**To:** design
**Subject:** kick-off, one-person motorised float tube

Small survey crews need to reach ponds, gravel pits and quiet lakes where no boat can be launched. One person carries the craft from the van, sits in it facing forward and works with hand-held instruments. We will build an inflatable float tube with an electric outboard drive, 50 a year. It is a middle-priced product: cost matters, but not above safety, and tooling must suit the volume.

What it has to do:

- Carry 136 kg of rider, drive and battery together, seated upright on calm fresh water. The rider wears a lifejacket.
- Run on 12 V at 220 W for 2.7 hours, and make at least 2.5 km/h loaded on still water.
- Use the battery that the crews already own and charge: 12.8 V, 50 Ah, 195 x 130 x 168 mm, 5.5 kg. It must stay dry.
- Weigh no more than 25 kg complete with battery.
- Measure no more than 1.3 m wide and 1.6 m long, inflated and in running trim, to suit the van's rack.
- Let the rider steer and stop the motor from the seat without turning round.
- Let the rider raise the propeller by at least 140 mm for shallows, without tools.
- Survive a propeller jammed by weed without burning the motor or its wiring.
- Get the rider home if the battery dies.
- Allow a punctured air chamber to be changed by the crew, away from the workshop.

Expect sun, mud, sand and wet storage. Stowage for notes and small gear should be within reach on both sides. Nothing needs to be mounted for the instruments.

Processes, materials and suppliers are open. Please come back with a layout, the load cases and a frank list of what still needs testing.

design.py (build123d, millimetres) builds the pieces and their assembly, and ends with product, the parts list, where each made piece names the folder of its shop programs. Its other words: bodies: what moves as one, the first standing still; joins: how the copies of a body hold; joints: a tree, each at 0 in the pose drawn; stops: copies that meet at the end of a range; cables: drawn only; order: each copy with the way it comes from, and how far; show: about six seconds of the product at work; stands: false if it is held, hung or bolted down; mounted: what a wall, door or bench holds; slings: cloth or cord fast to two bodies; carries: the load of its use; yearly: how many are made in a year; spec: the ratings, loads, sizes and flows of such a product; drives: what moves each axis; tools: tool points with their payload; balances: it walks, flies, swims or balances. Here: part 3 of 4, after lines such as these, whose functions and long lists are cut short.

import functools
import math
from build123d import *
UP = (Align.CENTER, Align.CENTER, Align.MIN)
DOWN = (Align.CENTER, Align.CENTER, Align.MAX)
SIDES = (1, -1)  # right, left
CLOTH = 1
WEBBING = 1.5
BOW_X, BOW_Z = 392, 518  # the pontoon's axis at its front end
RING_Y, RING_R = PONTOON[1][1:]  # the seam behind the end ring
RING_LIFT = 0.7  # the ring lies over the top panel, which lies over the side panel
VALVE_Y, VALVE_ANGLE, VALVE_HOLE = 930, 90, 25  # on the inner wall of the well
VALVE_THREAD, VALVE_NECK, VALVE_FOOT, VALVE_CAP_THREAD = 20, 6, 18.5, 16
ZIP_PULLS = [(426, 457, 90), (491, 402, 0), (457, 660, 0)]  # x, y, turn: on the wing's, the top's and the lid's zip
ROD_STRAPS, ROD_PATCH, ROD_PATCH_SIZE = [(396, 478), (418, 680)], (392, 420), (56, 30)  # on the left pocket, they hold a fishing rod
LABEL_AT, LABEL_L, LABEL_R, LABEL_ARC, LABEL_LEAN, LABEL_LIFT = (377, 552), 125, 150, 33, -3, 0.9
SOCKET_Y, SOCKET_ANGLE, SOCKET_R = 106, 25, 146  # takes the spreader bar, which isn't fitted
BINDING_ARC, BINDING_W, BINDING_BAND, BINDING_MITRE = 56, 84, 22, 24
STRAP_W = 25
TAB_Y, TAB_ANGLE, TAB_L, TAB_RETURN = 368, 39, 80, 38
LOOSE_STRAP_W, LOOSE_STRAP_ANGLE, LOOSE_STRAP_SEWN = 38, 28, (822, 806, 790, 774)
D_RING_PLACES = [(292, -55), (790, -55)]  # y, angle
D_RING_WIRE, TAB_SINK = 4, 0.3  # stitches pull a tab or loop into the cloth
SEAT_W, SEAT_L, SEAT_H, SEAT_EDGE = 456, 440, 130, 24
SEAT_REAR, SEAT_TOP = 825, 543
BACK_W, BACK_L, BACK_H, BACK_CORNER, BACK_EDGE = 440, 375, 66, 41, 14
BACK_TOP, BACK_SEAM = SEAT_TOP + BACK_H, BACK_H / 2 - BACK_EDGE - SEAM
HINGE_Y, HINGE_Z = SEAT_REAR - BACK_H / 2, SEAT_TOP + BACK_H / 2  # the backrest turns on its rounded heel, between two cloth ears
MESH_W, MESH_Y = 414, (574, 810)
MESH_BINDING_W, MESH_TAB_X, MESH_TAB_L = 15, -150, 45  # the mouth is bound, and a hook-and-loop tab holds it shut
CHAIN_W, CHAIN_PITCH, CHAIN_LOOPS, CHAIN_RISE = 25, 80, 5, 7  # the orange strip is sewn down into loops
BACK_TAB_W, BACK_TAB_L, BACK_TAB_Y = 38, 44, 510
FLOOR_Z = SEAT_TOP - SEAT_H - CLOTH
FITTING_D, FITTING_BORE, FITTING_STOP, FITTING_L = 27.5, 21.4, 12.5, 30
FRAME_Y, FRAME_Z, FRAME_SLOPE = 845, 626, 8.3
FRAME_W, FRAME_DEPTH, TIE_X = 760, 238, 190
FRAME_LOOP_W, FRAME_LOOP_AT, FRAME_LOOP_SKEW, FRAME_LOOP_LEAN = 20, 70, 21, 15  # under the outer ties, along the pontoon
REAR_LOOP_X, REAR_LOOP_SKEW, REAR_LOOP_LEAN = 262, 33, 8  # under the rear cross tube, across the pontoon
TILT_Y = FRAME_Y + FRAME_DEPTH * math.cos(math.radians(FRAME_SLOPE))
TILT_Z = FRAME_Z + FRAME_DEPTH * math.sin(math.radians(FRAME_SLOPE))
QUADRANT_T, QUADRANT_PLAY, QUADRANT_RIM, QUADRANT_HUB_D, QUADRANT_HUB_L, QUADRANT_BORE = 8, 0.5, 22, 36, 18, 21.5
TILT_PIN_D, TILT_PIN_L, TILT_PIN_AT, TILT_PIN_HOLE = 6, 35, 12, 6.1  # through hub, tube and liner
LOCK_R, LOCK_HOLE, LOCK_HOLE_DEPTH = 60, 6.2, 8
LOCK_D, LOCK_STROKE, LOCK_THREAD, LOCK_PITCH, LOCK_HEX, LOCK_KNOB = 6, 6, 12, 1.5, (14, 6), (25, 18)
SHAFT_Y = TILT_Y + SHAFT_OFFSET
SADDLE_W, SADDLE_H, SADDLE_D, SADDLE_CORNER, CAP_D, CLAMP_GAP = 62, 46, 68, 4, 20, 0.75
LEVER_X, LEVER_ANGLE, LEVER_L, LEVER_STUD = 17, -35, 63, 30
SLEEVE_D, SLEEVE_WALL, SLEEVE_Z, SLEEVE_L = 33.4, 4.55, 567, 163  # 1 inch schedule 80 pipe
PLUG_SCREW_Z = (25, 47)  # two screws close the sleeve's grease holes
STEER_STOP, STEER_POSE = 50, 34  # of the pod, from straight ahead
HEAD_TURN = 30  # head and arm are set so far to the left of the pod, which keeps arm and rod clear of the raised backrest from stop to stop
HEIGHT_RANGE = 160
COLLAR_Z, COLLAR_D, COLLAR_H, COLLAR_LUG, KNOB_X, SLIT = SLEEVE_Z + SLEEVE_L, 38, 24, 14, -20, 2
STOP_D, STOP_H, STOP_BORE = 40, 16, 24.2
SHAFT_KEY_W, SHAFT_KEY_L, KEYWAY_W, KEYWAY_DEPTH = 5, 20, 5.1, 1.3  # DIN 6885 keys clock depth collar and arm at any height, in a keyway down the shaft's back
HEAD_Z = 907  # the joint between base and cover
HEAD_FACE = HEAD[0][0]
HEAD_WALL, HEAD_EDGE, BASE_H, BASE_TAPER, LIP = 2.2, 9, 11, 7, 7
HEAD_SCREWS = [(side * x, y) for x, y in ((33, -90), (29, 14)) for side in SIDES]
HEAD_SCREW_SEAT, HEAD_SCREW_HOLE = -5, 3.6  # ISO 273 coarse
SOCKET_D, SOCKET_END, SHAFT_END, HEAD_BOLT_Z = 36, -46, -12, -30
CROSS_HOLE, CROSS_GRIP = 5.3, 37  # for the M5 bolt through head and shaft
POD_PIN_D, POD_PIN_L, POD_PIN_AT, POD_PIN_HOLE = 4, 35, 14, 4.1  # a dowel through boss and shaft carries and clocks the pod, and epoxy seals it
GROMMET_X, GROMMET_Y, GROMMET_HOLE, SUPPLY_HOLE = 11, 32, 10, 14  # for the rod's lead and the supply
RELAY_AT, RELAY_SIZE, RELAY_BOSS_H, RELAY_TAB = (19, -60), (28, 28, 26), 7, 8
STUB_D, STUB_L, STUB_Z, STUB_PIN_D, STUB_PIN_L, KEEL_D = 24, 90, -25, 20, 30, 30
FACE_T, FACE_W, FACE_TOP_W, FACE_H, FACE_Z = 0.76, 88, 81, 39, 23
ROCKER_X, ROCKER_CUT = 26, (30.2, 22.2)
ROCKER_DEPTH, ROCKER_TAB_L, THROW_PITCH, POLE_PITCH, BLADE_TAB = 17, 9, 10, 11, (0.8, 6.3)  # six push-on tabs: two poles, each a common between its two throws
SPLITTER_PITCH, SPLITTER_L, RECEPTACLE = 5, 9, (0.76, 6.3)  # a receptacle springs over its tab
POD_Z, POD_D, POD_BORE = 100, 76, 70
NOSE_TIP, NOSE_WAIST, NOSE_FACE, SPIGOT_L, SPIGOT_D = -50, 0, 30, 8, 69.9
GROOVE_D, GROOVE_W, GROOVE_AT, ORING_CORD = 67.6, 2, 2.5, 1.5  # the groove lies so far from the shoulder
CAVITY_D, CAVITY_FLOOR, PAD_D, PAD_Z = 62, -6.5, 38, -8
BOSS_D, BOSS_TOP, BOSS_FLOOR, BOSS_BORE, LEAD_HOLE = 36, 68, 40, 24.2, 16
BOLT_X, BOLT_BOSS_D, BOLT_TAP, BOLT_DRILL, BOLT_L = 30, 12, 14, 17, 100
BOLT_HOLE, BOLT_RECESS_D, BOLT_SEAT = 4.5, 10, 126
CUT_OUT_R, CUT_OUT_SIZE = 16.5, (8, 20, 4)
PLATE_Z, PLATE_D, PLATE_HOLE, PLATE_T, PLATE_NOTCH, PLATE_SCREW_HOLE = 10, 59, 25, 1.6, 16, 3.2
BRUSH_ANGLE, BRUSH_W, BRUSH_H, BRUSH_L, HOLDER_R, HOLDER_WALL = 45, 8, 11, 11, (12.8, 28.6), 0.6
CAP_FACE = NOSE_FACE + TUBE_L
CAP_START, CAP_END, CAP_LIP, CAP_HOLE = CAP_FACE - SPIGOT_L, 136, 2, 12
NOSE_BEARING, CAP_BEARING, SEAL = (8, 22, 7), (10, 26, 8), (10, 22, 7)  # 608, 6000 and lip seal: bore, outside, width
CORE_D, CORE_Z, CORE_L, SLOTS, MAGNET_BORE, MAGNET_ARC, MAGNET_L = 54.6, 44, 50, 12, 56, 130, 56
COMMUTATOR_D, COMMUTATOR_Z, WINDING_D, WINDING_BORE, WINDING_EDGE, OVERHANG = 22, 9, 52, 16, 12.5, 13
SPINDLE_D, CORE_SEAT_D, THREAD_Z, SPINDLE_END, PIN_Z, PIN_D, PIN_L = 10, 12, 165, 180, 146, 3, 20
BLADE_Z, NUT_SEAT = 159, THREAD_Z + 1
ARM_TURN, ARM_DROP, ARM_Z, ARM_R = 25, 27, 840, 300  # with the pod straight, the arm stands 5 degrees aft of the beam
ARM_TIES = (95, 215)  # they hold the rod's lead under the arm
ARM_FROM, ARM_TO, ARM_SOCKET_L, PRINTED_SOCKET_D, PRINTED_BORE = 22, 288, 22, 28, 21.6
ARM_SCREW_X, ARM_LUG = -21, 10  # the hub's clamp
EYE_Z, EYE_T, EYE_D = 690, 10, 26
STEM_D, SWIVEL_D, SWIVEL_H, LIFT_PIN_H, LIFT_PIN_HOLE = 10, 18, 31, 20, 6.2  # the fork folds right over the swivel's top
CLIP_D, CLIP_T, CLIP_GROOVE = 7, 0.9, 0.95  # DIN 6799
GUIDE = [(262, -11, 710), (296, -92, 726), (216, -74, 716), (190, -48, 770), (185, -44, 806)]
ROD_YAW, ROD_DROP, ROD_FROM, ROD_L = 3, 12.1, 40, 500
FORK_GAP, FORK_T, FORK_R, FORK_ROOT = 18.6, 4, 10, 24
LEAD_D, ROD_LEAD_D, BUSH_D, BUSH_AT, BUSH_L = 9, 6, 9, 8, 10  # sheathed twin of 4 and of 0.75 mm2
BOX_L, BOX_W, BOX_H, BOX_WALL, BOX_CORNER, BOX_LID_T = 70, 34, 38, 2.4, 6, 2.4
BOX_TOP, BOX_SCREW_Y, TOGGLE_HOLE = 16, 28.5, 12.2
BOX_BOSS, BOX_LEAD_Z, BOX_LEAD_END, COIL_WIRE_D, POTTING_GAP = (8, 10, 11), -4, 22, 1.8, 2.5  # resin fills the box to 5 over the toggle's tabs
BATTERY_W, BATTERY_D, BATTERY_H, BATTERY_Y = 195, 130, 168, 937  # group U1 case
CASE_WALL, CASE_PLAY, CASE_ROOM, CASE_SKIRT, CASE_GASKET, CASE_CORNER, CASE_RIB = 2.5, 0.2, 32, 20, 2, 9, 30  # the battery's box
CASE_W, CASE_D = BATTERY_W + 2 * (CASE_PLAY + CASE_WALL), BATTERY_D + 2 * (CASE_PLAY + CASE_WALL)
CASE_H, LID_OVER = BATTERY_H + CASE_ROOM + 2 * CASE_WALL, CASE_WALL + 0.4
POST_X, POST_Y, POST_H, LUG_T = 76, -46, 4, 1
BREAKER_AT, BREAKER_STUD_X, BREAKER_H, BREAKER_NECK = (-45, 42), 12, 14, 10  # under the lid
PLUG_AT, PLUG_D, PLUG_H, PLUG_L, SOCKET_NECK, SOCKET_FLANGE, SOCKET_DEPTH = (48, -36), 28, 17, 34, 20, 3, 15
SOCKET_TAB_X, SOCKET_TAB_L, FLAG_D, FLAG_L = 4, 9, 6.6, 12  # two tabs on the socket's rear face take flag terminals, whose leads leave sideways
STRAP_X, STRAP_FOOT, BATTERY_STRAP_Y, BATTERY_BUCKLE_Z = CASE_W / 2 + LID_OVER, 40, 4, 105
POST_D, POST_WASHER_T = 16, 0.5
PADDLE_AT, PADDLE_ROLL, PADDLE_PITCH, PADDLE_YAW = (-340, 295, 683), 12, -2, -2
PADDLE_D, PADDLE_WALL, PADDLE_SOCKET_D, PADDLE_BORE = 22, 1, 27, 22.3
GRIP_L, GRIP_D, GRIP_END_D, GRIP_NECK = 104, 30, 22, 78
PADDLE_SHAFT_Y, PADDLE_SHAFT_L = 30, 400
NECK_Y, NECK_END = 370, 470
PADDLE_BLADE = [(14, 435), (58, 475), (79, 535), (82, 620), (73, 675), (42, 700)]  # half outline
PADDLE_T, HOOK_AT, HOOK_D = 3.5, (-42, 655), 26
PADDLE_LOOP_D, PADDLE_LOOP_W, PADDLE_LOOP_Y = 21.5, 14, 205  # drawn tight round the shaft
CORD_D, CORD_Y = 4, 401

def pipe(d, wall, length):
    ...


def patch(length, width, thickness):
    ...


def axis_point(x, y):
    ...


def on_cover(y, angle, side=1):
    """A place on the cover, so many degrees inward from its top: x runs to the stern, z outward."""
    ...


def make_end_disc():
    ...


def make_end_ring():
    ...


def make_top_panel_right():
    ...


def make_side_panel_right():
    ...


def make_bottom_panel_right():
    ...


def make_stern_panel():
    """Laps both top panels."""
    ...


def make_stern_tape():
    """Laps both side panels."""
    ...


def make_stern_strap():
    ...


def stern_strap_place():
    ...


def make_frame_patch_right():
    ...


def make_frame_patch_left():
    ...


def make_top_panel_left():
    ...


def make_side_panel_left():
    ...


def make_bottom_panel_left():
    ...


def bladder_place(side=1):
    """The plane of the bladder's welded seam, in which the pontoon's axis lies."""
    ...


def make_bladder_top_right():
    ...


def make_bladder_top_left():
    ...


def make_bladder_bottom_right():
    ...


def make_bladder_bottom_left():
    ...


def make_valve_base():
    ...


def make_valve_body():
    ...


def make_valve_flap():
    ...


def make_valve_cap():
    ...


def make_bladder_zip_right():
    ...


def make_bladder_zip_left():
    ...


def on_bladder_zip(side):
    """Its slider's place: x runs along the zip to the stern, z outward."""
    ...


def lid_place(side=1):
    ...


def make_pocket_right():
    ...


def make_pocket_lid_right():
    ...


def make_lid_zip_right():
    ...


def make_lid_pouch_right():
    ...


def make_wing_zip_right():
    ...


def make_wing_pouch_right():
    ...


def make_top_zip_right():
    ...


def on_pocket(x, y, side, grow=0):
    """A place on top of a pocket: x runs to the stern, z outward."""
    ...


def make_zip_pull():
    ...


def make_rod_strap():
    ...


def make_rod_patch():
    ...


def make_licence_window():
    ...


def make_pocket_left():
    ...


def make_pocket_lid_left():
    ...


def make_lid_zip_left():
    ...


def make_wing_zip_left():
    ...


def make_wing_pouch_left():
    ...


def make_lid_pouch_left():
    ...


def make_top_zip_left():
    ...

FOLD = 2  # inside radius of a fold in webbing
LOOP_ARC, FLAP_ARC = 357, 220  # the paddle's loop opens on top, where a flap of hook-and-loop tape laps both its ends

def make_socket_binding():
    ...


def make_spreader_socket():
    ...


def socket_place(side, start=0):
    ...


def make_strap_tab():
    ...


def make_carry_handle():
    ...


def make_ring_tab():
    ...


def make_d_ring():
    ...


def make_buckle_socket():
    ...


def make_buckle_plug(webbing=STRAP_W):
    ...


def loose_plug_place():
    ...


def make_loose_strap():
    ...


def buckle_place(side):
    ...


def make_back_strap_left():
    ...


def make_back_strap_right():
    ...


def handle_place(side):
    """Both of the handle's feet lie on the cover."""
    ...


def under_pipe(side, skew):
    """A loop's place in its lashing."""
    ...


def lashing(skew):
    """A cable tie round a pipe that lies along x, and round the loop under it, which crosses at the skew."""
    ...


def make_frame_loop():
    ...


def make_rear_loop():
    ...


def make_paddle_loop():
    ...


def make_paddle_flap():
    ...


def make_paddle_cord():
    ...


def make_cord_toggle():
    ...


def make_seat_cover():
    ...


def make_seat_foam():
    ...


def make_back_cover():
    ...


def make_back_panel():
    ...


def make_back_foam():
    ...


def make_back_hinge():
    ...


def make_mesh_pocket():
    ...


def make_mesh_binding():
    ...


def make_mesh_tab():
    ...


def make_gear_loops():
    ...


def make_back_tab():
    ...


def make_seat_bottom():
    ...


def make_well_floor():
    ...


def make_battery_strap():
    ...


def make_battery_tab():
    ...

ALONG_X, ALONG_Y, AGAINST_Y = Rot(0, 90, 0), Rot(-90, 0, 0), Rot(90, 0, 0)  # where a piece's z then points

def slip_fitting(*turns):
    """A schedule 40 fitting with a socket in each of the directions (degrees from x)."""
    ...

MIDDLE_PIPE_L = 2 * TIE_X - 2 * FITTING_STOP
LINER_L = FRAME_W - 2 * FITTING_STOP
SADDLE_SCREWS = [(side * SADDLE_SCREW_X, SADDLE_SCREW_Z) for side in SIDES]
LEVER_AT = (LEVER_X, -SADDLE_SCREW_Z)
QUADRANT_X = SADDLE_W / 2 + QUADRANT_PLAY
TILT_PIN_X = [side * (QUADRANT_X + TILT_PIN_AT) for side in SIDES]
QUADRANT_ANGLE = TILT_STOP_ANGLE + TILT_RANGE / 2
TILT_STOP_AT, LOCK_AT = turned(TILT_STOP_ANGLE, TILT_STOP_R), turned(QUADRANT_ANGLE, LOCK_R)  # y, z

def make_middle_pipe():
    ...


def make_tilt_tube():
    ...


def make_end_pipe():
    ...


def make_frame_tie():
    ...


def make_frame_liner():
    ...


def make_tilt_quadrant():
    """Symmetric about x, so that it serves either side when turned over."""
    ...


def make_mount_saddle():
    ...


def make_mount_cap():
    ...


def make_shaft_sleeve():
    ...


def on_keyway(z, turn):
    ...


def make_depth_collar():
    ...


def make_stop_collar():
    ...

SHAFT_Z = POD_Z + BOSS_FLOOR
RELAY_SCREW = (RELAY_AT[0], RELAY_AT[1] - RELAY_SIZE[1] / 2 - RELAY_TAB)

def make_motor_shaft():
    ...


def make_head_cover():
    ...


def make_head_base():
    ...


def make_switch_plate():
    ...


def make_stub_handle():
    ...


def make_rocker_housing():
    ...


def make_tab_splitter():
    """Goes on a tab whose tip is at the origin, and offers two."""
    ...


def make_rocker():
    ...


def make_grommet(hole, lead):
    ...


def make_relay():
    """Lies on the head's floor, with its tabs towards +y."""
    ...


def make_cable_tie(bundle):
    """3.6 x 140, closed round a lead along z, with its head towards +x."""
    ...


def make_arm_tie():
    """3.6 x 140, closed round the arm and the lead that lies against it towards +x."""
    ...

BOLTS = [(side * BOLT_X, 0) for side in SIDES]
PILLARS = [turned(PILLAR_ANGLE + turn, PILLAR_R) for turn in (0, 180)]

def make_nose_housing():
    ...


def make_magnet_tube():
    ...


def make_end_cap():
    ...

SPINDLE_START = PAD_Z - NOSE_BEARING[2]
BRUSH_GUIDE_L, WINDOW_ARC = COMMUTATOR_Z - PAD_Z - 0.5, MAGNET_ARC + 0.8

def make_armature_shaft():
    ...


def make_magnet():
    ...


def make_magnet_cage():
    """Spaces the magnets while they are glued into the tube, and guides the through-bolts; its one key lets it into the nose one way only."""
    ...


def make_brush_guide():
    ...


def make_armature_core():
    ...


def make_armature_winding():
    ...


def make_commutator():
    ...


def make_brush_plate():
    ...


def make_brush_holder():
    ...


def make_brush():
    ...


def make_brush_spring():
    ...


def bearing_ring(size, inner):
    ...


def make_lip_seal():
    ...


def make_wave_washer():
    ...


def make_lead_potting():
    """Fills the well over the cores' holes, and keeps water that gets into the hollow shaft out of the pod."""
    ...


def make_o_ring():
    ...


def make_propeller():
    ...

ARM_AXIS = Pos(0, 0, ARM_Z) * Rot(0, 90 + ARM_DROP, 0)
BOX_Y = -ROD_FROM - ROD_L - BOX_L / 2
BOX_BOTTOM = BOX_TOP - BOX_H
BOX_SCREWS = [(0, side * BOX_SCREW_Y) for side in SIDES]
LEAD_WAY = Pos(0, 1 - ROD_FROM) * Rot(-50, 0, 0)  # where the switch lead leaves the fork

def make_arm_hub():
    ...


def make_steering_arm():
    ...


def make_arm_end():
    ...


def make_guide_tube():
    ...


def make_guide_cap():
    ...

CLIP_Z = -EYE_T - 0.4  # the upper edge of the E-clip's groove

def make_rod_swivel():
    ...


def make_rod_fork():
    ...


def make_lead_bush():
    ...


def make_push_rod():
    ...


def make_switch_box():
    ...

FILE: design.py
def make_switch_box_lid():
    with BuildPart() as lid:
        with BuildSketch():
            RectangleRounded(BOX_W, BOX_L, BOX_CORNER)
        extrude(amount=-BOX_LID_T)
        fillet(lid.edges().group_by(Axis.Z)[0], 1.5)
        with BuildSketch():  # lips that locate it
            with GridLocations(BOX_W - 2 * BOX_WALL - 2.1, 0, 2, 1):
                Rectangle(1.5, BOX_L - 4 * BOX_CORNER)
        extrude(amount=2)
        with Locations(*BOX_SCREWS):
            Hole(1.6, 5)
    return lid.part


TOGGLE_PIVOT, TOGGLE_THROW = 4, 13
TOGGLE_IN_BOX = Pos(0, 0, BOX_TOP - BOX_WALL) * Rot(0, 0, 90)
TOGGLE_CORES = [[(-1.4, BOX_LEAD_END, BOX_LEAD_Z), (-1.4, 17.5, -6.5), (-1.4, 12.5, -11), (-1.4, 6.4, -12)],
                [(1.4, BOX_LEAD_END, BOX_LEAD_Z), (2.5, 17.5, -6.5), (5.5, 10, -11), (5.5, 2, -12), (1.5, -5.6, -12)]]  # from the sheath's end to the two tabs


def make_toggle_body():
    with BuildPart() as body:
        Box(29, 19, 20, align=DOWN)
        Cylinder(6, 12, align=UP)
        with Locations((0, 0, TOGGLE_PIVOT - 4.4)):
            Cylinder(4.37, 14, align=UP, mode=Mode.SUBTRACT)
        with Locations((0, 0, -20)):
            with GridLocations(12, 0, 2, 1):
                Box(0.8, 6.3, 8, align=DOWN)  # push-on tabs
    return body.part


def make_switch_potting():
    """Shuts in the toggle's body, both tabs and the sheath's end, so that water cannot bridge the stop."""
    with BuildPart() as potting:
        with BuildSketch(Plane.XY.offset(BOX_BOTTOM + POTTING_GAP)):
            RectangleRounded(BOX_W - 2 * BOX_WALL, BOX_L - 2 * BOX_WALL, BOX_CORNER - BOX_WALL)
        extrude(amount=BOX_H - BOX_WALL - POTTING_GAP)
        with Locations(*[(x, y, BOX_BOTTOM) for x, y in BOX_SCREWS]):
            Box(*BOX_BOSS, align=UP, mode=Mode.SUBTRACT)
        add(TOGGLE_IN_BOX * make_toggle_body(), mode=Mode.SUBTRACT)
        with Locations(TOGGLE_IN_BOX):
            Cylinder(TOGGLE_HOLE / 2, BOX_WALL, mode=Mode.SUBTRACT)  # none gets into the sealed bush
        with Locations(Pos(0, BOX_LEAD_END, BOX_LEAD_Z) * ALONG_Y):
            Cylinder(ROD_LEAD_D / 2, BOX_L, align=UP, mode=Mode.SUBTRACT)
        for points in TOGGLE_CORES:
            with BuildLine() as core:
                Spline(*points, tangents=((0, -1, 0), Vector(points[-1]) - Vector(points[-2])))
            with BuildSketch(Plane(points[0], z_dir=(0, 1, 0))):
                Circle(COIL_WIRE_D / 2)
            sweep(path=core.line, mode=Mode.SUBTRACT)
    return potting.part


def make_toggle_lever():
    with BuildPart() as lever:
        Sphere(4.32)
        Cone(2.1, 3, 23, align=UP)
        with Locations((0, 0, 23)):
            Sphere(3.05)
    return lever.part


# ---------------------------------------------------------------- supply

POSTS = [(side * POST_X, POST_Y) for side in SIDES]  # minus, plus


def make_battery():
    with BuildPart() as battery:
        with BuildSketch():
            RectangleRounded(BATTERY_W - 3, BATTERY_D - 3, 5)
        extrude(amount=BATTERY_H - 20)
        with BuildSketch(Plane.XY.offset(BATTERY_H - 20)):
            RectangleRounded(BATTERY_W, BATTERY_D, 6)
        extrude(amount=20)
        fillet(battery.edges().group_by(Axis.Z)[-1], 3)
        with Locations(*[(x, y, BATTERY_H + POST_H) for x, y in POSTS]):
            Cylinder(POST_D / 2, POST_H, align=DOWN)
            Hole(3, 14)
    return battery.part


def make_ring_terminal():
    with BuildPart() as lug:
        with BuildSketch():
            Circle(6)
            Rectangle(6, 12, align=(Align.CENTER, Align.MIN))
            Circle(3.25, mode=Mode.SUBTRACT)
        extrude(amount=LUG_T)
        with Locations(Pos(0, 10, 3) * ALONG_Y):
            Cylinder(3.4, 8, align=UP)
    return lug.part


def make_post_cap():
    with BuildPart() as cap:
        Cylinder(POST_D / 2 + 1.5, 14, align=UP)
        fillet(cap.edges().group_by(Axis.Z)[-1], 1.4)
        Cylinder(POST_D / 2 - 0.2, 12.5, align=UP, mode=Mode.SUBTRACT)
        with Locations((0, POST_D / 2)):
            Box(7.4, POST_D, 10.6, align=UP, mode=Mode.SUBTRACT)  # the terminal's way out
    return cap.part

def make_battery_box():
    with BuildPart() as box:
        with BuildSketch():
            RectangleRounded(CASE_W, CASE_D, CASE_CORNER)
        extrude(amount=CASE_H - CASE_WALL - CASE_GASKET)
        offset(amount=-CASE_WALL, openings=box.faces().sort_by(Axis.Z)[-1])
    return box.part


def make_box_gasket():
    with BuildPart() as gasket:
        with BuildSketch():
            RectangleRounded(CASE_W, CASE_D, CASE_CORNER)
            RectangleRounded(CASE_W - 2 * CASE_WALL, CASE_D - 2 * CASE_WALL, CASE_CORNER - CASE_WALL, mode=Mode.SUBTRACT)
        extrude(amount=-CASE_GASKET - 0.4)  # squeezed by a sixth
    return gasket.part


def make_box_lid():
    with BuildPart() as lid:
        with BuildSketch():
            RectangleRounded(CASE_W + 2 * LID_OVER, CASE_D + 2 * LID_OVER, CASE_CORNER + LID_OVER)
        extrude(amount=-CASE_SKIRT)
        offset(amount=-CASE_WALL, openings=lid.faces().sort_by(Axis.Z)[0])
        fillet(lid.edges().group_by(Axis.Z)[-1], FOLD)
        with Locations(*[(0, side * (BATTERY_D / 2 - 2 * CASE_WALL), -CASE_WALL) for side in SIDES]):
            Box(CASE_RIB, CASE_WALL, CASE_ROOM, align=DOWN)  # ribs that hold the battery down
        for place, neck in ((BREAKER_AT, BREAKER_NECK), (PLUG_AT, SOCKET_NECK)):
            with Locations(place):
                Hole(neck / 2 + 0.1, 2 * CASE_WALL)
    return lid.part


def make_breaker():
    with BuildPart() as breaker:
        with BuildSketch():
            RectangleRounded(46, 28, 4)
        extrude(amount=-BREAKER_H)
        Cylinder(BREAKER_NECK / 2, 7, align=UP)
        Cylinder(2.5, 10, align=UP)  # reset button
        with Locations(*[(side * BREAKER_STUD_X, -14, -BREAKER_H / 2) for side in SIDES]):
            Box(6.3, 16, 0.8)  # push-on tabs
    return breaker.part


def make_breaker_boot():
    with BuildPart() as boot:
        add(hex_nut(BREAKER_NECK, 15, 5))
        with Locations((0, 0, 5)):
            Cylinder(6.5, 5, align=UP)
            fillet(boot.edges().group_by(Axis.Z)[-1], 3)
            Cylinder(3.5, 3, align=UP, mode=Mode.SUBTRACT)
    return boot.part


def keyed_nose(play):
    with BuildSketch(Plane.XY.offset(SOCKET_FLANGE)) as nose:
        Circle(SOCKET_NECK / 2 + play)
        with Locations((SOCKET_NECK / 2 - 2 + play, 0)):
            Rectangle(4, SOCKET_NECK, align=(Align.MIN, Align.CENTER), mode=Mode.SUBTRACT)
    return nose.sketch


def make_battery_socket():
    with BuildPart() as socket:
        Cylinder(PLUG_D / 2, SOCKET_FLANGE, align=UP)
        Cylinder(SOCKET_NECK / 2, SOCKET_DEPTH, align=DOWN)
        extrude(keyed_nose(0), amount=8)
        with Locations(*[(side * SOCKET_TAB_X, 0, -SOCKET_DEPTH) for side in SIDES]):
            Box(*BLADE_TAB, SOCKET_TAB_L, align=DOWN)
    return socket.part


def make_flag_terminal():
    """Goes on a tab whose tip is at the origin; its lead leaves towards +y."""
    with BuildPart() as flag:
        with Locations((0, 0, -FLAG_D / 2)):
            Box(BLADE_TAB[0] + 3, BLADE_TAB[1] + 3, SOCKET_TAB_L + FLAG_D / 2 - 1, align=UP)
        with Locations(Pos(0, FLAG_L, -FLAG_D / 2) * ALONG_Y):
            Cylinder(FLAG_D / 2, FLAG_L + BLADE_TAB[1] / 2, align=DOWN)
        Box(*RECEPTACLE, SOCKET_TAB_L, align=UP, mode=Mode.SUBTRACT)
    return flag.part


def make_motor_plug():
    """Its lead leaves towards -x."""
    with BuildPart() as plug:
        with Locations((0, 0, SOCKET_FLANGE)):
            Cylinder(PLUG_D / 2, PLUG_H, align=UP)
        fillet(plug.edges().group_by(Axis.Z)[-1], 2)
        with Locations(Pos(0, 0, SOCKET_FLANGE + PLUG_H / 2) * ALONG_X):
            Cylinder(LEAD_D / 2 + 1.5, PLUG_L - PLUG_D / 2, align=DOWN)
        extrude(keyed_nose(0.1), amount=8.2, mode=Mode.SUBTRACT)
    return plug.part


# ---------------------------------------------------------------- paddle

def make_paddle_grip():
    with BuildPart() as grip:
        with BuildSketch():
            with BuildLine():
                end = GRIP_L / 2, GRIP_END_D / 2
                ThreePointArc(end, (0, GRIP_D / 2), (-end[0], end[1]))
                Polyline((-end[0], end[1]), (-end[0], 0), (end[0], 0), end)
            make_face()
            fillet(vertices().group_by(Axis.Y)[-1], GRIP_END_D / 2 - 1)
        revolve(axis=Axis.X)
        with Locations(ALONG_Y):
            Cylinder(PADDLE_SOCKET_D / 2, GRIP_NECK, align=UP)
        with Locations(Pos(0, GRIP_NECK) * ALONG_Y):
            CounterSinkHole(PADDLE_BORE / 2, PADDLE_BORE / 2 + 0.6, GRIP_NECK - PADDLE_SHAFT_Y, 90)
    return grip.part


def make_paddle_shaft():
    return pipe(PADDLE_D, PADDLE_WALL, PADDLE_SHAFT_L)


def make_paddle_blade():
    tip = PADDLE_BLADE[-1][1]
    with BuildPart() as blade:
        with BuildSketch():
            with BuildLine():
                Spline(*PADDLE_BLADE, (0, tip + 3), *[(-x, y) for x, y in reversed(PADDLE_BLADE)])
                Line((-PADDLE_BLADE[0][0], PADDLE_BLADE[0][1]), PADDLE_BLADE[0])
            make_face()
            with Locations(HOOK_AT):
                Ellipse(HOOK_D / 2, HOOK_D * 0.7, mode=Mode.SUBTRACT)  # boat hook
        extrude(amount=PADDLE_T / 2, both=True)
        with BuildSketch():  # socket that runs out into the spine
            Polygon((0, NECK_Y), (PADDLE_SOCKET_D / 2, NECK_Y), (PADDLE_SOCKET_D / 2, NECK_END - 30), (10, NECK_END), (4, tip - 50), (0, tip - 44), align=None)
        revolve(axis=Axis.Y)
        with Locations(Pos(0, NECK_Y) * AGAINST_Y):
            CounterSinkHole(PADDLE_BORE / 2, PADDLE_BORE / 2 + 0.6, PADDLE_SHAFT_Y + PADDLE_SHAFT_L - NECK_Y, 90)
    return blade.part


# ---------------------------------------------------------------- standard parts

def cap_screw(d, length):
    """ISO 4762"""
    with BuildPart() as screw:
        Cylinder({4: 7, 5: 8.5, 6: 10}[d] / 2, d, align=UP)
        Cylinder(d / 2, length, align=DOWN)
        with BuildSketch(Plane.XY.offset(d)):
            RegularPolygon((d - 1) / 2, 6, major_radius=False)
        extrude(amount=-0.55 * d, mode=Mode.SUBTRACT)
    return screw.part


def pan_screw(d, length):
    """ISO 7045 M3 or M4, or a 2.9 tapping screw"""
    head, height = (8, 3.1) if d == 4 else (5.5, 2.4)
    with BuildPart() as screw:
        Cylinder(head / 2, height, align=UP)
        fillet(screw.edges().group_by(Axis.Z)[-1], 1.1)
        Cylinder(d / 2, length, align=DOWN)
        with Locations(*[Pos(0, 0, height) * Rot(0, 0, turn) for turn in (0, 90)]):
            Box(d, 0.7, 1.3, align=DOWN, mode=Mode.SUBTRACT)
    return screw.part


def set_screw(d, length):
    """ISO 4026"""
    with BuildPart() as screw:
        Cylinder(d / 2, length, align=DOWN)
        chamfer(screw.edges().group_by(Axis.Z)[0], 0.6)
        with BuildSketch():
            RegularPolygon(d / 4, 6, major_radius=False)
        extrude(amount=-d / 2, mode=Mode.SUBTRACT)
    return screw.part


def hex_nut(d, flats, height, nylon=0):
    with BuildPart() as nut:
        with BuildSketch():
            RegularPolygon(flats / 2, 6, major_radius=False)
        extrude(amount=height)
        if nylon:
            Cylinder(0.47 * flats, height + nylon, align=UP)
        Cylinder(d / 2, height + nylon, align=UP, mode=Mode.SUBTRACT)
    return nut.part


def make_e_clip():
    with BuildPart() as clip:
        add(pipe(14, (14 - CLIP_D) / 2, CLIP_T))
        with Locations((CLIP_D, 0)):
            Box(2 * CLIP_D, 0.84 * CLIP_D, 2 * CLIP_T, mode=Mode.SUBTRACT)
    return clip.part


def dowel(d, length):
    """ISO 2338"""
    with BuildPart() as pin:
        Cylinder(d / 2, length, align=UP)
    return pin.part


def make_lock_body():
    with BuildPart() as body:
        with BuildSketch():
            RegularPolygon(LOCK_HEX[0] / 2, 6, major_radius=False)
        extrude(amount=LOCK_HEX[1])
        Cylinder(LOCK_THREAD / 2, QUADRANT_T, align=DOWN)
        Hole(LOCK_D / 2 + 0.05)
    return body.part


def make_lock_pin():
    across, high = LOCK_KNOB
    with BuildPart() as pin:
        with Locations((0, 0, LOCK_HEX[1])):
            Cylinder(LOCK_D / 2, LOCK_HEX[1] + QUADRANT_T + LOCK_STROKE, align=DOWN)
            Cylinder(LOCK_HEX[0] / 2, high, align=UP)
        chamfer(pin.edges().sort_by(Axis.Z)[0], 0.5)
        with Locations((0, 0, LOCK_HEX[1] + high)):
            Cylinder(across / 2, high / 3, align=DOWN)
        fillet(pin.edges().filter_by(GeomType.CIRCLE).group_by(SortBy.RADIUS)[-1], 2)
    return pin.part


def make_shaft_key():
    """DIN 6885 B, lying on the keyway's floor, which looks along x."""
    with BuildPart() as key:
        Box(SHAFT_KEY_W, SHAFT_KEY_W, SHAFT_KEY_L, align=(Align.MIN, Align.CENTER, Align.CENTER))
    return key.part


def make_lever_stud():
    with BuildPart() as stud:
        Cylinder(6.5, 6, align=UP)
        Cylinder(5.7, 14, align=UP)  # toothed, inside the lever
        Cylinder(3, LEVER_STUD, align=DOWN)
    return stud.part


def make_tilt_lever():
    with BuildPart() as lever:
        for x, z, width, height in ((0, 18, 11.5, 9), (19, 22.5, 10, 8), (41, 31, 12, 8), (LEVER_L, 35.3, 12.5, 7.5)):
            with BuildSketch(Plane((x, 0, z), x_dir=(0, 1, 0), z_dir=(1, 0, 0))):
                Ellipse(width / 2, height / 2)
        loft()
        with Locations((0, 0, 6)):
            Cone(9.25, 8.1, 20, align=UP)
            Cylinder(5.8, 8.2, align=UP, mode=Mode.SUBTRACT)
        fillet(lever.edges().filter_by(GeomType.CIRCLE).group_by(Axis.Z)[-1], 1.5)
    return lever.part


def make_star_knob():
    with BuildPart() as knob:
        with BuildSketch(Plane.XY.offset(10)) as star:
            Circle(16)
            with PolarLocations(18, 7):
                Circle(4.8, mode=Mode.SUBTRACT)
            fillet(star.vertices(), 1.9)
        extrude(amount=11)
        fillet(knob.edges().group_by(Axis.Z)[-1], 1)
        Cylinder(6, 10, align=UP)
        Cylinder(3, 30, align=DOWN)
    return knob.part


# ---------------------------------------------------------------- places

FRAME = Pos(0, FRAME_Y, FRAME_Z) * Rot(FRAME_SLOPE, 0, 0)
MOUNT = Pos(0, TILT_Y, TILT_Z)
HELM = Pos(0, SHAFT_Y, 0) * Rot(0, 0, STEER_POSE)
COLUMN = HELM * Rot(0, 0, -HEAD_TURN)
QUADRANT = MOUNT * Rot(QUADRANT_ANGLE, 0, 0)
QUADRANTS = [QUADRANT * Plane((side * QUADRANT_X, 0, 0), x_dir=(0, 1, 0), z_dir=(side, 0, 0)).location for side in SIDES]
TILT_TUBE = QUADRANT * Plane.YZ.location
LOCK = QUADRANTS[1] * Pos(LOCK_R, 0, QUADRANT_T)
LEVER = MOUNT * Pos(LEVER_AT[0], -CAP_D, LEVER_AT[1]) * AGAINST_Y * Rot(0, 0, LEVER_ANGLE)
COLLAR = COLUMN * Pos(0, 0, COLLAR_Z)
STOPS = [COLUMN * Pos(0, 0, z) * Rot(0, 0, -90) for z in (COLLAR_Z + COLLAR_H, SLEEVE_Z - HEIGHT_RANGE - STOP_H)]  # their screws miss the keyway
SHAFT_KEYS = [COLUMN * on_keyway(z, 90) for z in (COLLAR_Z + COLLAR_H / 2, ARM_Z)]
HEAD_AT = COLUMN * Pos(0, 0, HEAD_Z)
FACE = HEAD_AT * Pos(0, HEAD_FACE, FACE_Z) * AGAINST_Y
ROCKERS = [FACE * Pos(side * ROCKER_X, 0, FACE_T) * Rot(0, 0, 90) for side in SIDES]  # speed, direction
POD = HELM * Pos(0, 0, POD_Z) * Rot(0, 0, 180) * AGAINST_Y  # the propeller runs aft of the shaft, clear of the well's floor
HOLDERS = [POD * Pos(0, 0, PLATE_Z + PLATE_T) * Rot(0, 0, BRUSH_ANGLE + turn) for turn in (0, 180)]
ARM = COLUMN * Rot(0, 0, 180 + ARM_TURN)
CROSS_BOLT = HEAD_AT * Pos(0, 0, HEAD_BOLT_Z) * ALONG_X
ARM_SCREW = ARM * Pos(ARM_SCREW_X, 0, ARM_Z) * ALONG_Y
GUIDE_END = ARM * Plane(GUIDE[-1], z_dir=Vector(GUIDE[-1]) - Vector(GUIDE[-2])).location
SWIVEL = Pos((ARM * Pos(ARM_R, 0, EYE_Z + EYE_T)).position) * Rot(0, 0, ROD_YAW)
ROD = SWIVEL * Pos(0, 0, LIFT_PIN_H) * Rot(ROD_DROP, 0, 0)
BOX = ROD * Pos(0, BOX_Y)
TOGGLE = BOX * TOGGLE_IN_BOX
TOGGLE_LEVER = TOGGLE * Pos(0, 0, TOGGLE_PIVOT) * Rot(0, -TOGGLE_THROW, 0)
SEAT = Pos(0, SEAT_REAR - SEAT_L / 2, SEAT_TOP - SEAT_H / 2)
BACK = Pos(0, SEAT_REAR - BACK_L / 2, SEAT_TOP + BACK_H / 2)
EARS = [Plane((side * SEAT_W / 2, HINGE_Y, SEAT_TOP), x_dir=(0, 0, 1), z_dir=(side, 0, 0)).location for side in SIDES]
CASE = Pos(0, BATTERY_Y, FLOOR_Z + CLOTH)
CASE_LID = CASE * Pos(0, 0, CASE_H)
FLAGS = [CASE_LID * Pos(PLUG_AT) * Pos(side * SOCKET_TAB_X, 0, -SOCKET_DEPTH - SOCKET_TAB_L) for side in SIDES]  # minus, plus
BATTERY = CASE * Pos(0, 0, CASE_WALL)
ON_BATTERY = BATTERY * Pos(0, 0, BATTERY_H)
PADDLE = Pos(PADDLE_AT) * Pos(0, 0, -TAB_SINK) * Rot(0, 0, PADDLE_YAW) * Rot(PADDLE_PITCH, 0, 0)
PADDLE_FLAT = PADDLE * Rot(0, PADDLE_ROLL, 0)
FLIP = Rot(180, 0, 0)
GROMMETS = [HEAD_AT * Pos(side * GROMMET_X, GROMMET_Y, -BASE_H) for side in SIDES]  # supply, rod's lead
RELAY = HEAD_AT * Pos(*RELAY_AT, HEAD_WALL - BASE_H)
CORD = PADDLE * Pos(0, CORD_Y) * ALONG_Y * Rot(0, 0, 200)
FRAME_LASHINGS = [FRAME * Pos(side * FRAME_W / 2, FRAME_LOOP_AT) * Rot(0, side * FRAME_LOOP_LEAN, 0) * Rot(0, 0, side * 90) for side in SIDES]
REAR_LASHINGS = [FRAME * Pos(side * REAR_LOOP_X, FRAME_DEPTH) * Rot(REAR_LOOP_LEAN, 0, 0) for side in SIDES]
BATTERY_BUCKLE = CASE * Pos(STRAP_X + WEBBING, BATTERY_STRAP_Y, BATTERY_BUCKLE_Z) * ALONG_X * Rot(0, 0, 180)

if __name__ == "__main__":
    BOWS = [Pos(axis_point(BOW_X, RING_Y).X * side, 0, axis_point(BOW_X, RING_Y).Z + RING_LIFT) * AGAINST_Y for side in SIDES]
    VALVES = [on_cover(VALVE_Y, VALVE_ANGLE, side) for side in SIDES]
    D_RINGS = [on_cover(y, angle, side) * Rot(0, 0, -side * 90) for y, angle in D_RING_PLACES for side in SIDES]
    BUCKLES = [*[buckle_place(side) for side in SIDES], BATTERY_BUCKLE]
    assembly = Compound(children=[
        *[place * make_end_disc() for place in BOWS],  # End disc
        *[place * make_end_ring() for place in BOWS],  # End ring
        Location() * make_top_panel_right(),  # Top panel right-1
        Location() * make_top_panel_left(),  # Top panel left-1
        Location() * make_side_panel_right(),  # Side panel right-1
        Location() * make_side_panel_left(),  # Side panel left-1
        Location() * make_bottom_panel_right(),  # Bottom panel right-1
        Location() * make_bottom_panel_left(),  # Bottom panel left-1
        Location() * make_stern_panel(),  # Stern panel-1
        Location() * make_stern_tape(),  # Stern tape-1
        stern_strap_place() * make_stern_strap(),  # Stern strap-1
        Location() * make_frame_patch_right(),  # Frame patch right-1
        Location() * make_frame_patch_left(),  # Frame patch left-1
        bladder_place(1) * make_bladder_top_right(),  # Bladder top right-1
        bladder_place(1) * make_bladder_bottom_right(),  # Bladder bottom right-1
        bladder_place(-1) * make_bladder_top_left(),  # Bladder top left-1
        bladder_place(-1) * make_bladder_bottom_left(),  # Bladder bottom left-1
        *[place * make_valve_base() for place in VALVES],  # Valve base
        *[place * Pos(0, 0, VALVE_NECK) * make_valve_body() for place in VALVES],  # Valve body
        *[place * Pos(0, 0, VALVE_NECK - 14) * make_valve_flap() for place in VALVES],  # Valve flap
        *[place * Pos(0, 0, VALVE_NECK + 7) * make_valve_cap() for place in VALVES],  # Valve cap
        Location() * make_bladder_zip_right(),  # Bladder zip right-1
        Location() * make_bladder_zip_left(),  # Bladder zip left-1
        lid_place(1) * make_pocket_right(),  # Pocket right-1
        lid_place(-1) * make_pocket_left(),  # Pocket left-1
        lid_place(1) * make_pocket_lid_right(),  # Pocket lid right-1
        lid_place(-1) * make_pocket_lid_left(),  # Pocket lid left-1
        lid_place(1) * make_lid_zip_right(),  # Lid zip right-1
        lid_place(-1) * make_lid_zip_left(),  # Lid zip left-1
        Location() * make_wing_zip_right(),  # Wing zip right-1
        Location() * make_wing_zip_left(),  # Wing zip left-1
        Location() * make_wing_pouch_right(),  # Wing pouch right-1
        Location() * make_wing_pouch_left(),  # Wing pouch left-1
        lid_place(1) * make_lid_pouch_right(),  # Lid pouch right-1
        lid_place(-1) * make_lid_pouch_left(),  # Lid pouch left-1
        lid_place(1) * make_top_zip_right(),  # Top zip right-1
        lid_place(-1) * make_top_zip_left(),  # Top zip left-1
        *[on_pocket(x, y, side, WEBBING) * Pos(0, 0, -TAB_SINK) * Rot(0, 0, -side * turn) * make_zip_pull() for x, y, turn in ZIP_PULLS for side in SIDES],  # Zip pull
        *[on_bladder_zip(side) * make_zip_pull() for side in SIDES],  # Zip pull
        *[on_pocket(x, y, -1) * Pos(0, 0, -TAB_SINK) * Rot(0, 0, 90) * make_rod_strap() for x, y in ROD_STRAPS],  # Rod strap
        on_pocket(*ROD_PATCH, -1, CLOTH) * make_rod_patch(),  # Rod patch-1
        on_pocket(*LABEL_AT, 1) * Rot(LABEL_LEAN, 0, 90) * Pos(0, 0, LABEL_LIFT - LABEL_R) * Rot(0, -LABEL_ARC / 2, 0) * make_licence_window(),  # Licence window-1
        *[socket_place(side) * make_socket_binding() for side in SIDES],  # Socket binding
        *[socket_place(side, math.degrees(math.asin(BINDING_BAND / SOCKET_R))) * make_spreader_socket() for side in SIDES],  # Spreader socket
        *[on_cover(TAB_Y, TAB_ANGLE, side) * make_strap_tab() for side in SIDES],  # Strap tab
        *[place * make_buckle_socket() for place in BUCKLES],  # Buckle socket
        *[place * make_buckle_plug() for place in BUCKLES],  # Buckle plug
        loose_plug_place() * make_buckle_plug(LOOSE_STRAP_W),  # Strap plug-1
        Location() * make_back_strap_right(),  # Back strap right-1
        Location() * make_back_strap_left(),  # Back strap left-1
        Location() * make_loose_strap(),  # Loose strap-1
        *[handle_place(side) * make_carry_handle() for side in SIDES],  # Carry handle
        *[place * Pos(0, 0, -TAB_SINK) * make_ring_tab() for place in D_RINGS],  # Ring tab
        *[place * make_d_ring() for place in D_RINGS],  # D-ring
        SEAT * make_seat_cover(),  # Seat cover-1
        SEAT * Pos(0, 0, -CLOTH / 2) * make_seat_foam(),  # Seat foam-1
        Pos(0, 0, FLOOR_Z) * make_seat_bottom(),  # Seat bottom-1
        BACK * make_back_cover(),  # Back cover-1
        BACK * make_back_panel(),  # Back panel-1
        BACK * make_back_foam(),  # Back foam-1
        *[place * make_back_hinge() for place in EARS],  # Back hinge
        Pos(0, sum(MESH_Y) / 2, BACK_TOP) * make_mesh_pocket(),  # Mesh pocket-1
        Pos(0, MESH_Y[1] - MESH_BINDING_W / 2, BACK_TOP + CLOTH) * make_mesh_binding(),  # Mesh binding-1
        Pos(MESH_TAB_X, MESH_Y[1] - MESH_BINDING_W - STRAP_W / 2, BACK_TOP + CLOTH) * make_mesh_tab(),  # Mesh tab-1
        Pos(0, MESH_Y[0] - CHAIN_W / 2, BACK_TOP) * make_gear_loops(),  # Gear loops-1
        Pos(0, BACK_TAB_Y, BACK_TOP) * make_back_tab(),  # Back tab-1
        Pos(0, 0, FLOOR_Z) * make_well_floor(),  # Well floor-1
        *[FRAME * Pos(x * FRAME_W / 2, y * FRAME_DEPTH) * Rot(0, 0, 90 * k) * slip_fitting(0, 90) for k, (x, y) in enumerate(((-1, 0), (1, 0), (1, 1), (-1, 1)))],  # Elbow
        *[FRAME * Pos(side * TIE_X, row * FRAME_DEPTH) * Rot(0, 0, 180 * row) * slip_fitting(0, 90, 180) for row in (0, 1) for side in SIDES],  # Tee
        FRAME * ALONG_X * Pos(0, 0, -MIDDLE_PIPE_L / 2) * make_middle_pipe(),  # Middle pipe-1
        TILT_TUBE * Pos(0, 0, -MIDDLE_PIPE_L / 2) * make_tilt_tube(),  # Tilt tube-1
        *[FRAME * Pos(side * (TIE_X + FITTING_STOP), row * FRAME_DEPTH) * Rot(0, side * 90, 0) * make_end_pipe() for row in (0, 1) for side in SIDES],  # End pipe
        *[FRAME * Pos(side * x, FITTING_STOP) * ALONG_Y * make_frame_tie() for x in (TIE_X, FRAME_W / 2) for side in SIDES],  # Frame tie
        TILT_TUBE * Pos(0, 0, -LINER_L / 2) * make_frame_liner(),  # Frame liner-1
        *[place * make_tilt_quadrant() for place in QUADRANTS],  # Tilt quadrant
        *[QUADRANT * Pos(x, 0, -TILT_PIN_L / 2) * dowel(TILT_PIN_D, TILT_PIN_L) for x in TILT_PIN_X],  # Tilt pin
        *[place * under_pipe(side, FRAME_LOOP_SKEW) * make_frame_loop() for side, place in zip(SIDES, FRAME_LASHINGS)],  # Frame loop
        *[place * under_pipe(side, REAR_LOOP_SKEW) * make_rear_loop() for side, place in zip(SIDES, REAR_LASHINGS)],  # Rear loop
        *[place * lashing(FRAME_LOOP_SKEW) for place in FRAME_LASHINGS],  # Frame lashing
        *[place * lashing(REAR_LOOP_SKEW) for place in REAR_LASHINGS],  # Rear lashing
        MOUNT * make_mount_saddle(),  # Mount saddle-1
        MOUNT * make_mount_cap(),  # Mount cap-1
        *[MOUNT * Pos(x, -CAP_D, z) * AGAINST_Y * cap_screw(5, 30) for x, z in SADDLE_SCREWS],  # Mount screw
        *[MOUNT * Pos(side * SADDLE_W / 2, *TILT_STOP_AT) * Rot(0, side * 90, 0) * cap_screw(6, 10) for side in SIDES],  # Stop screw
        LOCK * make_lock_body(),  # Lock body-1
        LOCK * make_lock_pin(),  # Lock pin-1
        LEVER * pipe(12, 2.8, 1.6),  # Lever washer-1
        LEVER * Pos(0, 0, 1.6) * make_lever_stud(),  # Lever stud-1
        LEVER * Pos(0, 0, 1.6) * make_tilt_lever(),  # Tilt lever-1
        Pos(0, SHAFT_Y, SLEEVE_Z) * make_shaft_sleeve(),  # Shaft sleeve-1
        *[Pos(0, SHAFT_Y - SLEEVE_D / 2, SLEEVE_Z + z) * AGAINST_Y * pan_screw(4, 4) for z in PLUG_SCREW_Z],  # Sleeve screw
        COLLAR * make_depth_collar(),  # Depth collar-1
        COLLAR * Pos(KNOB_X, -COLLAR_LUG, COLLAR_H / 2) * AGAINST_Y * make_star_knob(),  # Star knob-1
        COLLAR * Pos(KNOB_X, COLLAR_LUG - 5.2, COLLAR_H / 2) * ALONG_Y * hex_nut(6, 10, 5.2),  # Collar nut-1
        *[place * make_stop_collar() for place in STOPS],  # Stop collar
        *[place * Pos(0, STOP_D / 2, STOP_H / 2) * ALONG_Y * set_screw(6, 8) for place in STOPS],  # Set screw
        COLUMN * Pos(0, 0, SHAFT_Z) * make_motor_shaft(),  # Motor shaft-1
        *[place * make_shaft_key() for place in SHAFT_KEYS],  # Shaft key
        POD * Pos(-POD_PIN_L / 2, BOSS_FLOOR + POD_PIN_AT) * ALONG_X * dowel(POD_PIN_D, POD_PIN_L),  # Pod pin-1
        HEAD_AT * make_head_base(),  # Head base-1
        HEAD_AT * make_head_cover(),  # Head cover-1
        *[HEAD_AT * Pos(x, y, HEAD_SCREW_SEAT) * FLIP * pan_screw(2.9, 13) for x, y in HEAD_SCREWS],  # Head screw
        HEAD_AT * Pos(0, HEAD_FACE, STUB_Z) * AGAINST_Y * make_stub_handle(),  # Stub handle-1
        GROMMETS[0] * make_grommet(SUPPLY_HOLE, LEAD_D),  # Supply grommet-1
        GROMMETS[1] * make_grommet(GROMMET_HOLE, ROD_LEAD_D),  # Grommet-1
        GROMMETS[0] * Pos(0, 0, HEAD_WALL + 1.5) * make_cable_tie(LEAD_D),  # Supply tie-1
        GROMMETS[1] * Pos(0, 0, HEAD_WALL + 1.5) * Rot(0, 0, -90) * make_cable_tie(ROD_LEAD_D),  # Lead tie-1
        RELAY * make_relay(),  # Stop relay-1
        HEAD_AT * Pos(*RELAY_SCREW, HEAD_WALL - BASE_H + RELAY_BOSS_H + 1.2) * pan_screw(2.9, 6.5),  # Relay screw-1
        FACE * make_switch_plate(),  # Switch plate-1
        ROCKERS[0] * make_rocker_housing(),  # Speed switch-1
        ROCKERS[0] * Pos(0, 0, 1.1) * Rot(0, 8, 0) * make_rocker(),  # Speed rocker-1
        ROCKERS[1] * make_rocker_housing(),  # Direction switch-1
        ROCKERS[1] * Pos(0, 0, 1.1) * make_rocker(),  # Direction rocker-1

        *[ROCKERS[1] * Pos(side * THROW_PITCH, -POLE_PITCH / 2, -ROCKER_DEPTH - ROCKER_TAB_L) * make_tab_splitter() for side in SIDES],  # Tab splitter
        CROSS_BOLT * Pos(0, 0, CROSS_GRIP / 2) * cap_screw(5, 45),  # Cross bolt-1
        ARM_SCREW * Pos(0, 0, ARM_LUG + 1) * cap_screw(5, 30),  # Arm screw-1
        *[ARM_SCREW * turn * Pos(0, 0, ARM_LUG) * pipe(10, 2.35, 1) for turn in (Location(), FLIP)],  # Arm washer
        *[place * FLIP * Pos(0, 0, z) * hex_nut(5, 8, 4.7, 1.5) for place, z in ((CROSS_BOLT, CROSS_GRIP / 2), (ARM_SCREW, ARM_LUG + 1))],  # Cross nut
        POD * make_nose_housing(),  # Nose housing-1
        POD * Pos(0, 0, NOSE_FACE) * make_magnet_tube(),  # Magnet tube-1
        *[POD * Pos(0, 0, CORE_Z + CORE_L / 2) * Rot(0, 0, side * 90 - MAGNET_ARC / 2) * make_magnet() for side in SIDES],  # Magnet
        POD * make_magnet_cage(),  # Magnet cage-1
        POD * make_end_cap(),  # End cap-1
        *[POD * Pos(0, 0, z) * make_o_ring() for z in (NOSE_FACE + GROOVE_AT + GROOVE_W / 2, CAP_FACE - GROOVE_AT - GROOVE_W / 2)],  # Case O-ring
        *[POD * Pos(0, 0, CAP_END - CAP_LIP - k * SEAL[2]) * make_lip_seal() for k in (1, 2)],  # Lip seal
        POD * Pos(0, 0, SPINDLE_START) * bearing_ring(NOSE_BEARING, False),  # Nose bearing outer-1
        POD * Pos(0, 0, SPINDLE_START) * bearing_ring(NOSE_BEARING, True),  # Nose bearing inner-1
        POD * Pos(0, 0, CAP_START) * bearing_ring(CAP_BEARING, False),  # Cap bearing outer-1
        POD * Pos(0, 0, CAP_START) * bearing_ring(CAP_BEARING, True),  # Cap bearing inner-1
        POD * Pos(0, 0, CAP_START + CAP_BEARING[2]) * make_wave_washer(),  # Wave washer-1
        POD * Pos(0, BOSS_FLOOR) * AGAINST_Y * make_lead_potting(),  # Lead potting-1
        *[POD * Pos(x, y, BOLT_SEAT) * pipe(7, 1.5, 1) for x, y in BOLTS],  # Bolt seal
        *[POD * Pos(x, y, BOLT_SEAT + 1) * cap_screw(4, BOLT_L) for x, y in BOLTS],  # Through bolt
        POD * Pos(0, 0, PAD_Z) * pipe(PAD_D - 2, 6, 8),  # Speed resistor-1
        POD * Pos(CUT_OUT_R, 0, PAD_Z + 8) * patch(*CUT_OUT_SIZE),  # Thermal cutout-1
        POD * Pos(0, 0, PLATE_Z) * make_brush_plate(),  # Brush plate-1
        *[POD * Pos(x, y, PLATE_Z + PLATE_T) * pan_screw(3, 8) for x, y in PILLARS],  # Plate screw
        *[place * make_brush_holder() for place in HOLDERS],  # Brush holder
        *[place * make_brush() for place in HOLDERS],  # Brush
        *[place * Pos(COMMUTATOR_D / 2 + BRUSH_L, 0, HOLDER_WALL + BRUSH_H / 2) * ALONG_X * make_brush_spring() for place in HOLDERS],  # Brush spring
        POD * make_armature_shaft(),  # Armature shaft-1
        POD * Pos(0, 0, CORE_Z) * make_armature_core(),  # Armature core-1
        POD * Pos(0, 0, CORE_Z) * make_armature_winding(),  # Armature winding-1
        POD * Pos(0, 0, COMMUTATOR_Z) * make_commutator(),  # Commutator-1
        POD * Pos(0, 0, COMMUTATOR_Z - BRUSH_GUIDE_L) * make_brush_guide(),  # Brush guide-1
        POD * Pos(-PIN_L / 2, 0, PIN_Z) * ALONG_X * dowel(PIN_D, PIN_L),  # Drive pin-1
        POD * make_propeller(),  # Propeller-1
        POD * Pos(0, 0, NUT_SEAT) * pipe(16, 3.8, 1.6),  # Propeller washer-1
        POD * Pos(0, 0, NUT_SEAT + 1.6) * hex_nut(8, 13, 6.8, 2.4),  # Propeller nut-1
        ARM * make_arm_hub(),  # Arm hub-1
        ARM * ARM_AXIS * Pos(0, 0, ARM_FROM) * make_steering_arm(),  # Steering arm-1
        *[ARM * ARM_AXIS * Pos(0, 0, z) * make_arm_tie() for z in ARM_TIES],  # Arm tie
        ARM * make_arm_end(),  # Arm end-1
        ARM * make_guide_tube(),  # Guide tube-1
        GUIDE_END * make_guide_cap(),  # Guide cap-1
        SWIVEL * make_rod_swivel(),  # Rod swivel-1
        SWIVEL * Pos(0, 0, CLIP_Z - CLIP_T) * make_e_clip(),  # Swivel clip-1
        ROD * make_rod_fork(),  # Rod fork-1
        ROD * LEAD_WAY * Pos(0, 0, BUSH_AT) * make_lead_bush(),  # Lead bush-1
        ROD * Pos(FORK_GAP / 2 + FORK_T, 0) * ALONG_X * cap_screw(6, 35),  # Fork bolt-1
        ROD * Pos(-FORK_GAP / 2 - FORK_T, 0) * Rot(0, -90, 0) * hex_nut(6, 10, 5.2, 1.8),  # Fork nut-1
        ROD * Pos(0, -ROD_FROM) * AGAINST_Y * make_push_rod(),  # Push rod-1
        BOX * make_switch_box(),  # Switch box-1
        BOX * Pos(0, 0, BOX_BOTTOM) * make_switch_box_lid(),  # Switch box lid-1
        *[BOX * Pos(x, y, BOX_BOTTOM - BOX_LID_T) * FLIP * pan_screw(2.9, 9.5) for x, y in BOX_SCREWS],  # Lid screw
        TOGGLE * make_toggle_body(),  # Stop switch-1
        TOGGLE_LEVER * make_toggle_lever(),  # Stop lever-1
        TOGGLE * Pos(0, 0, BOX_WALL) * hex_nut(12, 14, 2.5),  # Switch nut-1
        BOX * make_switch_potting(),  # Switch potting-1
        CASE * make_battery_box(),  # Battery box-1
        CASE_LID * Pos(0, 0, -CASE_WALL) * make_box_gasket(),  # Box gasket-1
        CASE_LID * make_box_lid(),  # Box lid-1
        BATTERY * make_battery(),  # Battery-1
        CASE * Pos(0, BATTERY_STRAP_Y) * make_battery_strap(),  # Battery strap-1
        CASE * Pos(0, BATTERY_STRAP_Y) * Rot(0, 0, 180) * make_battery_tab(),  # Battery tab-1
        *[ON_BATTERY * Pos(x, y, POST_H) * make_ring_terminal() for x, y in POSTS],  # Ring terminal
        *[ON_BATTERY * Pos(x, y, POST_H + LUG_T) * pipe(12, 2.8, POST_WASHER_T) for x, y in POSTS],  # Post washer
        *[ON_BATTERY * Pos(x, y, POST_H + LUG_T + POST_WASHER_T) * cap_screw(6, 12) for x, y in POSTS],  # Post screw
        *[ON_BATTERY * Pos(x, y) * make_post_cap() for x, y in POSTS],  # Post cap
        CASE_LID * Pos(*BREAKER_AT, -CASE_WALL) * make_breaker(),  # Breaker-1
        CASE_LID * Pos(BREAKER_AT) * make_breaker_boot(),  # Breaker boot-1
        CASE_LID * Pos(PLUG_AT) * make_battery_socket(),  # Battery socket-1
        CASE_LID * Pos(*PLUG_AT, -CASE_WALL) * FLIP * hex_nut(SOCKET_NECK, 24, 4),  # Socket nut-1
        *[place * make_flag_terminal() for place in FLAGS],  # Flag terminal
        CASE_LID * Pos(PLUG_AT) * make_motor_plug(),  # Motor plug-1
        PADDLE_FLAT * make_paddle_grip(),  # Paddle grip-1
        PADDLE * Pos(0, PADDLE_SHAFT_Y) * ALONG_Y * make_paddle_shaft(),  # Paddle shaft-1
        PADDLE_FLAT * make_paddle_blade(),  # Paddle blade-1
        PADDLE * Pos(0, PADDLE_LOOP_Y) * Rot(0, (360 - LOOP_ARC) / 2, 0) * make_paddle_loop(),  # Paddle loop-1
        PADDLE * Pos(0, PADDLE_LOOP_Y) * Rot(0, -FLAP_ARC / 2, 0) * make_paddle_flap(),  # Paddle flap-1
        CORD * make_paddle_cord(),  # Paddle cord-1
        CORD * make_cord_toggle(),  # Cord toggle-1
    ])


def copies(name, *numbers):
    return [f"{name}-{number}" for number in numbers or (1,)]


def ones(*names):
    return [f"{name}-1" for name in names]


def at(place, *point):
    return [round(value, 2) for value in (place * Pos(*point or (0, 0, 0))).position]


def way(place, *direction):
    return [round(value, 4) for value in (place * Pos(*direction)).position - place.position]


def made(material, finish, *names, **more):
    return {name: {"folder": name.lower().replace(" ", "_"), "material": material, "finish": finish, **more} for name in names}


def bought(what, finish, material, **grams):
    return {name.replace("_", " "): {"bought": what, "finish": finish, "material": material, "grams": weight} for name, weight in grams.items()}


def hands(*names):
    return [f"{name} {side}" for name in names for side in ("right", "left")]


def thread(male, d, pitch, start, end, x=0, y=0):
    return {"male": male, "d": d, "pitch": pitch, "from": [x, y, start], "to": [x, y, end]}


def put(names, direction=(0, 0, 1), travel=60):
    return {"put": [names] if isinstance(names, str) else names, "from": list(direction), "travel": travel}


def tied(*names):
    return {"put": list(names), "in_place": "tied"}


def threaded_in(*names):
    return {"put": list(names), "in_place": "threaded"}


def joined(how, first, *others):
    return [[first, other, how] for other in others]


GREEN, OLIVE, GREY, ORANGE, BLACK = "#a9bd5a fabric", "#4d5540 fabric", "#7f8896 fabric", "#e2702a fabric", "#17191b fabric"
WHITE, DARK, YELLOW = "#f1f1ee plastic", "#24272d plastic", "#e6d45a plastic"
TILT_LEVER = "adjustable clamping lever M6 x 30, lever 63 mm, zinc with stainless stud"
BATTERY_BOX = "watertight battery box for group U1, IP67, with gasketed lid"
BREAKER = "thermal circuit breaker 12 V 25 A, manual reset, for a panel, with sealing boot"
PLUG = "two-pole keyed plug and panel socket 12 V 50 A, sealed to IP68"
ROCKER = "12 V DC 30 A, motor rated for 120 A inrush, cut-out 30.2 x 22.2"
X, Y, Z = (1, 0, 0), (0, 1, 0), (0, 0, 1)
LEFTWARD, FORWARD, BELOW = (-1, 0, 0), (0, -1, 0), (0, 0, -1)
PROP_WAY, NOSE_WAY = way(POD, 0, 0, 1), way(POD, 0, 0, -1)

pieces = {
    **made("fabric", GREEN, "End disc", *hands("Top panel")),
    **made("fabric", OLIVE, "End ring", *hands("Side panel", "Pocket", "Pocket lid", "Wing pouch", "Lid pouch", "Frame patch"), "Stern tape", "Spreader socket", "Back cover", "Back panel", "Back hinge"),
    **made("fabric", GREY, *hands("Bottom panel"), "Seat cover", "Seat bottom"),
    **made("fabric", ORANGE, "Stern panel", "Gear loops"),
    **made("fabric", "#383d40 fabric", "Mesh pocket", "Well floor"),  # open mesh
    **made("fabric", "#e4e4e6 fabric", "Licence window"),  # clear film over a white card
    **made("fabric", BLACK, "Socket binding", "Strap tab", "Carry handle", "Ring tab", "Back tab", "Frame loop", "Paddle loop", "Battery strap", "Battery tab", "Stern strap",
           "Mesh binding"),
    **made("fabric", GREEN, "Rear loop"),
